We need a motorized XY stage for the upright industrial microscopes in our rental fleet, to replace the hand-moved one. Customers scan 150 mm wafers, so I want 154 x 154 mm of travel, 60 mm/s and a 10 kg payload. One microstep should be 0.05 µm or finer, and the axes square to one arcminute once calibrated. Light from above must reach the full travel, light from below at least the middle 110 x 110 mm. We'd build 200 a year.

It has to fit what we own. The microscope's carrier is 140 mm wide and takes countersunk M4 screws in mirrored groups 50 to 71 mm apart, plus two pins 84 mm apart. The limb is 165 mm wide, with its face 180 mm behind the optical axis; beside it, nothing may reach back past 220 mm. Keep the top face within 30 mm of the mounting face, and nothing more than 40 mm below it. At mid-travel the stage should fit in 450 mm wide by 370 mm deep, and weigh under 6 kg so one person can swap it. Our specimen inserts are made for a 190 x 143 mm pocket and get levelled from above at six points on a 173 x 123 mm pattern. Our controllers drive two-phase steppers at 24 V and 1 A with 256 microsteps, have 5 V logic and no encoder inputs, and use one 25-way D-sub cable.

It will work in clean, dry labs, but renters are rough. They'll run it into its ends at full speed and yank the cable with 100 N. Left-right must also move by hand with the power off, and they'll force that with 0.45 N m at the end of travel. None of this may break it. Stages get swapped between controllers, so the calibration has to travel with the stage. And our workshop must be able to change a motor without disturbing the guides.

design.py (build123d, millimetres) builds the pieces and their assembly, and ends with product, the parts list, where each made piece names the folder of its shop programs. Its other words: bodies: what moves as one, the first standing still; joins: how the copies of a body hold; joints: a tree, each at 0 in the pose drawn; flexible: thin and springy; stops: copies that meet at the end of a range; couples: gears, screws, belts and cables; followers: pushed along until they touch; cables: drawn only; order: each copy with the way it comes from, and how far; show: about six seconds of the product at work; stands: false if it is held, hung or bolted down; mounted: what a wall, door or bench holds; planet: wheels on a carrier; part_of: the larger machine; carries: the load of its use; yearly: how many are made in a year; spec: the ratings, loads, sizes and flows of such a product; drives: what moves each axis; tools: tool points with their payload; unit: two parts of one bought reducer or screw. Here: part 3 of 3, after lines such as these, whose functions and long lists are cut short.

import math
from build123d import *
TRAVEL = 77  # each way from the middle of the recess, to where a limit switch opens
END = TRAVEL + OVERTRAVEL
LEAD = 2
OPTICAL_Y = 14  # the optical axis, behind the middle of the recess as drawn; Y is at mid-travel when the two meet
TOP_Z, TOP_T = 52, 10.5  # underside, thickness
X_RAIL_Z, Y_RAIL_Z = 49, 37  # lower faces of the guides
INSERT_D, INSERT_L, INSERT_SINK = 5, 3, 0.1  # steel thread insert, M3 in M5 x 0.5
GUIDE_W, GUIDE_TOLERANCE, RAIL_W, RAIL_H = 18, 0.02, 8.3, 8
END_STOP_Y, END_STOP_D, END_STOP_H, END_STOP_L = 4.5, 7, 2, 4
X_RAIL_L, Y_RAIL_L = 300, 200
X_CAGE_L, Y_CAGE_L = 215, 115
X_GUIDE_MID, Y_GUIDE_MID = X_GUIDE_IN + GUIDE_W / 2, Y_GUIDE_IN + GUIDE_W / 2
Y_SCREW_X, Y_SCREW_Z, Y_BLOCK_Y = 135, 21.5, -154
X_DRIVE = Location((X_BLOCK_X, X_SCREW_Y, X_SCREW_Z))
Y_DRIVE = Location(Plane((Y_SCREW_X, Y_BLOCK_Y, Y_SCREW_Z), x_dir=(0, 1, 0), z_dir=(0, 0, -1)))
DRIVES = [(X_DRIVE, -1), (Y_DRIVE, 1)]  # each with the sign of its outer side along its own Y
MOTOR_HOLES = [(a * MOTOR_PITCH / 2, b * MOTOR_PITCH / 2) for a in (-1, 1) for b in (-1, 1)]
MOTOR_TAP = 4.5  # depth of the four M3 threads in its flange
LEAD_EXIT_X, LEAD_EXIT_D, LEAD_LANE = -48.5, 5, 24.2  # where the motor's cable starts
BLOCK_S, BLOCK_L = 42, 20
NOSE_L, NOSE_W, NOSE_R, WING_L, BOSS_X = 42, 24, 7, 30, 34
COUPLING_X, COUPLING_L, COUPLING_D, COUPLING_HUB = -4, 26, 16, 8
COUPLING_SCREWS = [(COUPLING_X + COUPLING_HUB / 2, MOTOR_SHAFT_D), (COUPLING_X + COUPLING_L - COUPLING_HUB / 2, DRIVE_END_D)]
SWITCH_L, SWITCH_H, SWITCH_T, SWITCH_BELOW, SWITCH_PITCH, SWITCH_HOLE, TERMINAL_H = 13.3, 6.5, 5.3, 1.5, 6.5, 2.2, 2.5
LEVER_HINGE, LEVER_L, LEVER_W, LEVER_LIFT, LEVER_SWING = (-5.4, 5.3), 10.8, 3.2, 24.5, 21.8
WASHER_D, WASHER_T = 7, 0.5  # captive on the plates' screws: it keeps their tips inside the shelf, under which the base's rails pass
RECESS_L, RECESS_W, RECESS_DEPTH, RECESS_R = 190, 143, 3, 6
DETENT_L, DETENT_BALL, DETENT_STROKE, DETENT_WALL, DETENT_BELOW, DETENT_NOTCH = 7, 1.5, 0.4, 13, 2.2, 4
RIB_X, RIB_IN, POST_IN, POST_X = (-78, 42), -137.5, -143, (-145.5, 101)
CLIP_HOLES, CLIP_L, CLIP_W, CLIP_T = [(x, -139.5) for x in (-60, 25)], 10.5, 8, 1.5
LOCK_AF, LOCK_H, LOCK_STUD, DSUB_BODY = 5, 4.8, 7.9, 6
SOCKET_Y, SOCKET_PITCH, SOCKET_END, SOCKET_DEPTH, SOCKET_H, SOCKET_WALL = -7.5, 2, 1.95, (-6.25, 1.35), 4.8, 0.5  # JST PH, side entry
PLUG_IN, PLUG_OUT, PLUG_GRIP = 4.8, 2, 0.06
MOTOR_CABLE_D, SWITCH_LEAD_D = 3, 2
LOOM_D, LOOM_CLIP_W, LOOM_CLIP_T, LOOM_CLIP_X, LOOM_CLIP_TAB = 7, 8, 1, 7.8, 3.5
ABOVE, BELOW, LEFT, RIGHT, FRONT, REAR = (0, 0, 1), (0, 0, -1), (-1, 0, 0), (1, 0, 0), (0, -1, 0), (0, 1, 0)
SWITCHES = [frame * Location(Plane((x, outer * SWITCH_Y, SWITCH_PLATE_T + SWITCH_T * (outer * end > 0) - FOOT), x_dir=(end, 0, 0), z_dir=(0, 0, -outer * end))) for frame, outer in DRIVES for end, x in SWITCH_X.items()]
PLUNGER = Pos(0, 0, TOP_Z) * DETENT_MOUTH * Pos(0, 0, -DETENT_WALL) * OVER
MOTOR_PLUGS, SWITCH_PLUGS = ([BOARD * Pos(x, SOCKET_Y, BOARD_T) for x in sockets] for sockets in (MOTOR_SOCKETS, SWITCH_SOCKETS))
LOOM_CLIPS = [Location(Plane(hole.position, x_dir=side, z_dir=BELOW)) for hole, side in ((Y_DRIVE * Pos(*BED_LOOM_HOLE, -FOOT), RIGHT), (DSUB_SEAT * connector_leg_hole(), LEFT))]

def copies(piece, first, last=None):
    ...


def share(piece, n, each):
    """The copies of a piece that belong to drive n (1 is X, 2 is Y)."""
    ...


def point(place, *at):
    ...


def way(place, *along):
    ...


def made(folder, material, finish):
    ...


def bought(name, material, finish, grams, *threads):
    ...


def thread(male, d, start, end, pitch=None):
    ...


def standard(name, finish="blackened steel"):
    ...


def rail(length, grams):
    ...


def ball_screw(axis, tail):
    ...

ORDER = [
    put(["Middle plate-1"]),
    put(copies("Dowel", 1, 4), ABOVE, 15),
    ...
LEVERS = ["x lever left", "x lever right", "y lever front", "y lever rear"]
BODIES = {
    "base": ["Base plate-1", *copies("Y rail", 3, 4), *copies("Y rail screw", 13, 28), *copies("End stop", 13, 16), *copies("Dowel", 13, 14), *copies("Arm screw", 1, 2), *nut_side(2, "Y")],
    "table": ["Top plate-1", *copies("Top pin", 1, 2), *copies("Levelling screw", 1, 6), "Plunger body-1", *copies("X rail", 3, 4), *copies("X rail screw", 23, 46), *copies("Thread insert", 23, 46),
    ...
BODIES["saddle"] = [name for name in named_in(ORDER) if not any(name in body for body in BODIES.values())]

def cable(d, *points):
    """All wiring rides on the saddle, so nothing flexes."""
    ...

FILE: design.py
def from_motor(frame, outer):
    """Along the inside of its lead guard."""
    return [(point(frame, x, outer * LEAD_LANE, 0), way(frame, 1, 0, 0)) for x in (LEAD_EXIT_X + LEAD_EXIT_D / 2, 6)]


def from_switch(k, end):
    return point(SWITCHES[k - 1], end * SWITCH_L / 2, -SWITCH_BELOW - TERMINAL_H / 2, SWITCH_T / 2), way(SWITCHES[k - 1], end, 0, 0)


def along_shelf(y):
    """In the rib's channel under both wire clips, and up over the right X switch."""
    return [((x, y, z), RIGHT) for x, z in ((CLIP_HOLES[0][0] - 6, CHANNEL_Z), (RIB_X[1], CHANNEL_Z), (RIB_X[1] + 26, OVER_SWITCH_Z))]


def crossing(y, radius, z):
    """Down beside the X tail block, and through the Y bed's way."""
    return [((DROP_LANE - radius, y, OVER_SWITCH_Z), RIGHT), ((DROP_LANE, y, OVER_SWITCH_Z - radius), BELOW), ((DROP_LANE, y, z + radius), BELOW),
            ((DROP_LANE + radius, y, z), RIGHT), ((Y_SCREW_X + BLOCK_S / 2 + 1, y, z), RIGHT)]


def in_clips(clips, across_by, up_by):
    centres = [point(clip, LOOM_CLIP_X, 0, LOOM_D / 2 + LOOM_CLIP_T) for clip in clips]
    return [((x + across_by, y + s * LOOM_CLIP_W / 2, z + up_by), REAR) for x, y, z in centres for s in (-1, 1)]


def into_plug(plug, radius, aside=0, toward=1):
    """The last bend, from above the tray. The cores fan out into the plug's ways"""
    x, y, z = point(plug, 0, SOCKET_DEPTH[0] - PLUG_OUT, SOCKET_H / 2)
    return [((x + aside, y - toward * radius, z - radius), (0, toward, 0)), ((x, y, z), ABOVE)]


CABLE_BEND, LEAD_BEND = 9.2, 6.2
LEFT_LANE, MOTOR_LANE, RIGHT_LANE = -145.8, -143.2, -140.3  # of the X motor's cable and the X switches' leads, side by side
CHANNEL_Z, OVER_SWITCH_Z, DROP_LANE, CABLE_CROSS_Z, LEAD_CROSS_Z = 55.2, 62.5, 110.5, 35.5, 39
REAR_LANE, REAR_Z = 164.5, 34.5  # of the rear Y switch's lead, in the bed's channel
CABLES = [
    cable(MOTOR_CABLE_D, *from_motor(*DRIVES[0]), *(((x, MOTOR_LANE, OVER_SWITCH_Z), RIGHT) for x in (-110, -88)), *along_shelf(MOTOR_LANE), *crossing(MOTOR_LANE, CABLE_BEND, CABLE_CROSS_Z),
          *in_clips(LOOM_CLIPS, 1.5, -1.3), *into_plug(MOTOR_PLUGS[0], CABLE_BEND, 0.7)),
    cable(SWITCH_LEAD_D, from_switch(1, -1), *along_shelf(LEFT_LANE), *crossing(LEFT_LANE, LEAD_BEND, LEAD_CROSS_Z), *in_clips(LOOM_CLIPS, 2, 1.3), *into_plug(SWITCH_PLUGS[0], LEAD_BEND, 1.8)),
    cable(SWITCH_LEAD_D, from_switch(2, 1), *crossing(RIGHT_LANE, LEAD_BEND, LEAD_CROSS_Z), *in_clips(LOOM_CLIPS, 0, 2.2), *into_plug(SWITCH_PLUGS[1], LEAD_BEND, -0.8)),
    cable(MOTOR_CABLE_D, *from_motor(*DRIVES[1]), *in_clips(LOOM_CLIPS, -1.5, -1.3), ((169.4, -30, 7.6), REAR), *into_plug(MOTOR_PLUGS[1], CABLE_BEND, -1)),
    cable(SWITCH_LEAD_D, from_switch(3, -1), *in_clips(LOOM_CLIPS[1:], -2, 1.3), ((168, -12, 11), REAR), *into_plug(SWITCH_PLUGS[2], LEAD_BEND, -2.5)),
    cable(SWITCH_LEAD_D, from_switch(4, -1), ((REAR_LANE, 71, 27.5), FRONT), ((REAR_LANE, 55, REAR_Z), FRONT), ((REAR_LANE, 46, REAR_Z), FRONT), ((REAR_LANE, 39, 27.5), BELOW),
          ((170.5, 28, 10.6), FRONT), *into_plug(SWITCH_PLUGS[3], LEAD_BEND, toward=-1)),
]

BLACK, COVER_BLACK, ANODISED, GLOSS_ANODISED = "#3a3a3c paint", "#3d3d3f paint", "#38383a anodised", "#35363d anodised"
PLATE, FOLDED = "aluminium 6061-T6", "aluminium 5052-H32"
MOTOR = "NEMA stepper motor 17, 42 x 34, D shaft 5, 0.26 N m, 1.3 A, 24 V chopper drive"
THRUST = "angular contact ball bearing 706, 6 x 17 x 6, for preloaded pairs"
SWITCH = "sealed subminiature microswitch with lever, roller, long stroke, 13 x 6, 2 A, normally closed, moulded lead"
DETENT = "ball plunger M3 x 7, slot, steel, heavy spring, 5 to 7 N"
CONNECTOR = "D-sub connector, 25 pins, straight for boards, 5 A"
Y_ENDS = [OPTICAL_Y - END, OPTICAL_Y + END]

product = {
    "name": "Motorized microscope XY stage, 154 x 154",
    "yearly": 200,
    "pieces": {
        "Base plate": made("base_plate", PLATE, BLACK),
        "Middle plate": made("middle_plate", PLATE, BLACK),
        "Top plate": made("top_plate", PLATE, BLACK),
        "Preload strip": made("preload_strip", PLATE, ANODISED),
        "Y bed": made("y_bed", PLATE, BLACK),
        "Motor block": made("motor_block", PLATE, GLOSS_ANODISED),
        "Tail block": made("tail_block", PLATE, ANODISED),
        "End plate": made("end_plate", PLATE, ANODISED),
        "Lead guard": made("lead_guard", PLATE, GLOSS_ANODISED),
        "X nut bracket": made("x_nut_bracket", PLATE, ANODISED),
        "Y nut bracket": made("y_nut_bracket", PLATE, ANODISED),
        "Connector bracket": made("connector_bracket", PLATE, ANODISED),
        "Switch plate": made("switch_plate", FOLDED, "plain aluminium"),
        "Rail guard": made("rail_guard", FOLDED, BLACK),
        "X cover": made("x_cover", FOLDED, COVER_BLACK),
        "Y cover": made("y_cover", FOLDED, COVER_BLACK),
        "Y tray": made("y_tray", FOLDED, COVER_BLACK),
        "Retainer": made("retainer", "stainless steel 304", "stainless steel"),
        "Striker": made("striker", "stainless steel 304", "stainless steel"),
        "Bearing spacer": made("bearing_spacer", "stainless steel 303", "stainless steel"),
        "Knob": made("knob", "brass C360", "nickel"),
        "Stop pad": made("stop_pad", "TPU", "amber plastic"),
        "Wire clip": made("wire_clip", "acetal (POM)", "white plastic"),

        "Memory board": made("memory_board", "FR4", "green plastic"),
        "X rail": rail(X_RAIL_L, 135),
        "Y rail": rail(Y_RAIL_L, 90),
        "X cage": bought(f"crossed roller cage, 3 mm rollers, {X_CAGE_L} long", "bearing steel", "brass", 14),
        "Y cage": bought(f"crossed roller cage, 3 mm rollers, {Y_CAGE_L} long", "bearing steel", "brass", 7.5),
        "End stop": bought("end stop screw M3 for size 3 guide rails", "steel", "blackened steel", 0.8, thread(True, 3, (0, 0, 0), (0, 0, -END_STOP_L))),
        **ball_screw("X", "with a knob stem"),
        **ball_screw("Y", "plain tail"),
        "Motor caps": bought(MOTOR, "die-cast aluminium", "#303032 paint", 53, *(thread(False, 3, (0, y, z), (-MOTOR_TAP, y, z)) for y, z in MOTOR_HOLES)),
        "Motor stator": bought(MOTOR, "laminated steel", "#6b6862 paint", 110),
        "Motor rotor": bought(MOTOR, "stainless steel 303", "ground steel", 50),
        "Motor ties": bought(MOTOR, "steel", "zinc steel", 7),
        "Coupling": bought("bellows coupling 16 x 26, bores 5 and 4, set screw hubs, 0.5 N m", "aluminium", "aluminium", 9, *(thread(False, 3, (x, 0, COUPLING_D / 2), (x, 0, bore / 2)) for x, bore in COUPLING_SCREWS)),
        "Thrust inner ring": bought(THRUST, "bearing steel", "ground steel", 2),
        "Thrust outer ring": bought(THRUST, "bearing steel", "ground steel", 4),
        "Tail inner ring": {"bought": "BEARING 696"},
        "Tail outer ring": {"bought": "BEARING 696"},
        "Circlip": {**bought("shaft circlip DIN 471 6 x 0.7, groove 5.7 x 0.8", "spring steel", "blackened spring steel", 0.14), "flexible": True},
        "Switch case": bought(SWITCH, "pbt", "black plastic", 0.45),
        "Switch lever": bought(SWITCH, "stainless steel 301", "stainless steel", 0.2),
        "Switch terminals": bought(SWITCH, "brass", "black plastic", 0.3),
        "Plunger body": bought(DETENT, "steel", "blackened steel", 0.29, thread(True, 3, (0, 0, 0), (0, 0, -DETENT_L))),
        "Plunger ball": bought(DETENT, "bearing steel", "bright steel", 0.014),
        "Thread insert": bought("solid thread insert M3, outside M5 x 0.5, 3 long, with a locking coat", "stainless steel 303", "stainless steel", 0.28, *(thread(d > 3, d, (0, 0, INSERT_L), (0, 0, 0)) for d in (INSERT_D, 3))),
        "Loom clip": bought("P-clip for a 7 mm cable bundle, nylon, M3 hole", "pa66", "natural white nylon", 0.4),
        "D-sub shell": bought(CONNECTOR, "steel", "tin-plated steel", 5),
        "D-sub insert": bought(CONNECTOR, "pbt", "black plastic", 3),
        "D-sub pins": bought(CONNECTOR, "brass", "gold", 1.6),
        "Screw lock": bought("hexagon screw lock for D-sub, M3 stud 7.9 long, 5 across flats", "brass", "nickel", 1, thread(True, 3, (0, 0, 0), (0, 0, -LOCK_STUD))),
        "Memory chip": bought("EEPROM 24LC256, 256 kbit, I2C, TSSOP-8", "FR4", "black plastic", 0.03),
        "Socket": bought("keyed board socket JST PH, side entry, 4 ways at 2 mm, 2 A", "pa6", "white plastic", 0.25),
        "Plug": bought("keyed crimp plug JST PH, 4 ways at 2 mm, 2 A", "pa6", "white plastic", 0.25),
        "Switch socket": bought("keyed board socket JST PH, side entry, 2 ways at 2 mm, 2 A", "pa6", "white plastic", 0.14),
        "Switch plug": bought("keyed crimp plug JST PH, 2 ways at 2 mm, 2 A", "pa6", "white plastic", 0.14),
        "Levelling screw": bought("set screw M4 x 4, hexagon socket, flat point, with a nylon locking patch", "stainless steel 304", "stainless steel", 0.33, thread(True, 4, (0, 0, 0), (0, 0, -4))),
        "Lock nut": standard("ISO4035 M6x0.75"),
        "Dowel": standard("ISO2338 3x8", "ground steel"),
        "Top pin": standard("ISO2338 2.5x5", "stainless steel"),
        "X preload screw": standard("ISO4026 M3x5"),
        "Coupling screw": standard("ISO4026 M3x5"),
        "Y preload screw": standard("ISO4026 M3x8"),
        "Knob screw": standard("ISO4026 M3x8", "stainless steel"),
        "Cover screw": standard("ISO7045 M2x4"),
        "Clip screw": standard("ISO7045 M2x4"),
        "Rail guard screw": standard("ISO7045 M2x14"),
        "End plate screw": standard("ISO4762 M2x6"),
        "Switch screw": standard("ISO4762 M2x8"),
        "Board screw": standard("ISO4762 M2.5x6"),
        "Guard screw": standard("ISO4762 M2.5x8"),
        "Retainer screw": standard("ISO4762 M2.5x8"),
        "Striker screw": standard("ISO4762 M3x4"),
        "Loom clip screw": standard("ISO4762 M3x6"),
        "Switch plate screw": bought(f"socket cap screw M3 x 8 with a captive plain washer {WASHER_D} x {WASHER_T}", "steel", "blackened steel", 0.9, thread(True, 3, (0, 0, 0), (0, 0, WASHER_T - 8))),
        "X rail screw": standard("ISO4762 M3x8"),
        "Y rail end screw": standard("ISO4762 M3x8"),
        "Y rail screw": standard("ISO4762 M3x10"),
        "Strip screw": standard("ISO4762 M3x10"),
        "Nut screw": standard("ISO4762 M3x10"),
        "Lug screw": standard("ISO4762 M3x12"),
        "Bed screw": standard("ISO4762 M3x12"),
        "Connector screw": standard("ISO4762 M3x16"),
        "Motor screw": standard("ISO4762 M3x20"),
        "Block screw": standard("ISO4762 M3x25"),
        "Arm screw": standard("ISO4762 M4x14"),
    },
    "bodies": BODIES,
    "joins": [
        *([f"Dowel-{k}", plate, "press"] for k, plate in enumerate(["Middle plate-1"] * 4 + ["Y bed-1"] * 4 + ["Middle plate-1"] * 2 + ["Top plate-1"] * 2 + ["Base plate-1"] * 2, 1)),
        *([pin, "Top plate-1", "press"] for pin in copies("Top pin", 1, 2)),
        *([f"Stop pad-{k}", holder, "press"] for k, holder in enumerate(("X nut bracket-1", "Tail block-1", "Y nut bracket-1", "Tail block-2"), 1)),
        *([part, "Memory board-1", "solder"] for part in ("D-sub pins-1", "Memory chip-1", *copies("Socket", 1, 2), *copies("Switch socket", 1, 4))),
        *([f"Plug-{n}", f"Socket-{n}", "press"] for n in (1, 2)),  # a friction lock, which fingers undo
        *([f"Switch plug-{k}", f"Switch socket-{k}", "press"] for k in range(1, 5)),
        # Threads that turn with a ball screw, keep a setting or hold the connector go in with thread-locking adhesive, which a tool undoes
        *([f"Lock nut-{n}", f"{axis} ball screw-1", "glue"] for n, axis in ((1, "X"), (2, "Y"))),
        *([screw, f"Coupling-{n}", "glue"] for n in (1, 2) for screw in share("Coupling screw", n, 2)),
        ["Knob screw-1", "Knob-1", "glue"],
        *([screw, "Middle plate-1", "glue"] for screw in copies("X preload screw", 1, 10)),
        *([screw, "Preload strip-1", "glue"] for screw in copies("Y preload screw", 1, 8)),
        ["Plunger body-1", "Top plate-1", "glue"],
        *([lock, "Connector bracket-1", "glue"] for lock in copies("Screw lock", 1, 2)),
    ],
    "joints": [
        {"name": "y", "type": "slide", "on": "base", "moves": "saddle", "at": [0, OPTICAL_Y, Y_RAIL_Z + RAIL_H / 2], "axis": REAR, "range": Y_ENDS},
        {"name": "x", "type": "slide", "on": "saddle", "moves": "table", "at": [0, 0, X_RAIL_Z + RAIL_H / 2], "axis": RIGHT, "range": [-END, END]},
        {"name": "x screw", "type": "hinge", "on": "saddle", "moves": "x spindle", "at": point(X_DRIVE, NOSE_L, 0, 0), "axis": RIGHT},
        {"name": "y screw", "type": "hinge", "on": "saddle", "moves": "y spindle", "at": point(Y_DRIVE, NOSE_L, 0, 0), "axis": REAR},
        *({"name": body, "type": "slide", "on": "saddle", "moves": body, "at": [0, s * X_GUIDE_MID, X_RAIL_Z + RAIL_H / 2], "axis": RIGHT, "range": [-END / 2, END / 2]} for body, s in (("front cage", -1), ("rear cage", 1))),
        *({"name": body, "type": "slide", "on": "base", "moves": body, "at": [s * Y_GUIDE_MID, OPTICAL_Y / 2, Y_RAIL_Z + RAIL_H / 2], "axis": REAR, "range": [y / 2 for y in Y_ENDS]} for body, s in (("left cage", -1), ("right cage", 1))),
        *({"name": body, "type": "hinge", "on": "saddle", "moves": body, "at": point(place, *LEVER_HINGE, SWITCH_T / 2), "axis": way(place, 0, 0, -1), "range": [0, LEVER_SWING]} for body, place in zip(LEVERS, SWITCHES)),
        {"name": "plunger", "type": "slide", "on": "table", "moves": "plunger", "at": point(PLUNGER, 0, 0, 0), "axis": way(PLUNGER, 0, 0, -1), "range": [0, DETENT_STROKE]},
    ],
    "stops": [
        {"joint": "x", "at": -END, "between": ["Stop pad-1", "Retainer-1"]},
        {"joint": "x", "at": END, "between": ["X ball nut-1", "Stop pad-2"]},
        {"joint": "y", "at": Y_ENDS[1], "between": ["Stop pad-3", "Retainer-2"]},
        {"joint": "y", "at": Y_ENDS[0], "between": ["Y ball nut-1", "Stop pad-4"]},
    ],
    "couples": [
        {"follows": "x screw", "drive": "x", "ratio": -360 / LEAD, "between": ["X ball screw-1", "X ball nut-1"], "unit": True},
        {"follows": "y screw", "drive": "y", "ratio": 360 / LEAD, "between": ["Y ball screw-1", "Y ball nut-1"], "unit": True},
        *({"follows": body, "drive": axis, "ratio": 0.5, "between": [cage, rail_copy], "friction": True, "planet": True} for body, axis, cage, rail_copy in (
            ("front cage", "x", "X cage-1", "X rail-3"), ("rear cage", "x", "X cage-2", "X rail-4"), ("left cage", "y", "Y cage-1", "Y rail-1"), ("right cage", "y", "Y cage-2", "Y rail-2"))),
    ],
    "followers": [{"joint": body, "between": [f"Switch lever-{k}", f"Striker-{k}"], "toward": -1} for k, body in enumerate(LEVERS, 1)],
    # At 90 percent efficiency a screw gives 140 N from 0.05 N m while running, and 360 N from half the holding torque.
    "drives": [{"joint": axis, "by": [f"Motor stator-{n}", f"Motor rotor-{n}"], "rated": 140, "peak": 360, "speed": 60, "brake": False} for n, axis in ((1, "x"), (2, "y"))],
    "tools": [{"on": "Top plate-1", "at": [0, 0, TOP_Z + TOP_T - RECESS_DEPTH], "payload_kg": 10}],
    # Supply: all from the external controller, through the D-sub. It has the drivers and stops the drives; the stage has no stop button, brake, encoder or fan.
    #   24 V chopped, 1 A a phase (1.3 A peak): X driver on pins 1 to 4, Y driver on pins 10 to 13, over the board to a four-way plug and a four-core cable for each motor.
    #   5 V, 10 mA, pin 7 and return pin 20: the memory (data pin 5, clock pin 6) and the pull-ups of the limit inputs.
    #   Limit inputs: X on pins 15 and 16, Y on pins 24 and 25; each goes to a normally closed switch by a two-way plug and the switch's own two-core lead.
    "cables": CABLES,
    "order": ORDER,
    "show": [
        {"move": {"x": -TRAVEL, "y": OPTICAL_Y + TRAVEL}, "seconds": 1.6, "steady": True},
        {"move": {"x": 60}, "seconds": 2.3, "steady": True},
        {"move": {"y": -25}, "seconds": 2, "steady": True},
        {"move": {"x": 0, "y": 0}, "seconds": 1.1},
    ],
    "carries": [{"on": ["Top plate-1"], "newtons": 100}],
    "stands": False,
    "mounted": ["Base plate-1"],
    "part_of": "upright microscope",
    "spec": {"grams": 5000, "volts": 24, "size": [400, 329, 83], "loads": [{"joint": "x screw", "newton_metres": 0.45}]},  # the load: fingers at the knob, against a buffer
}
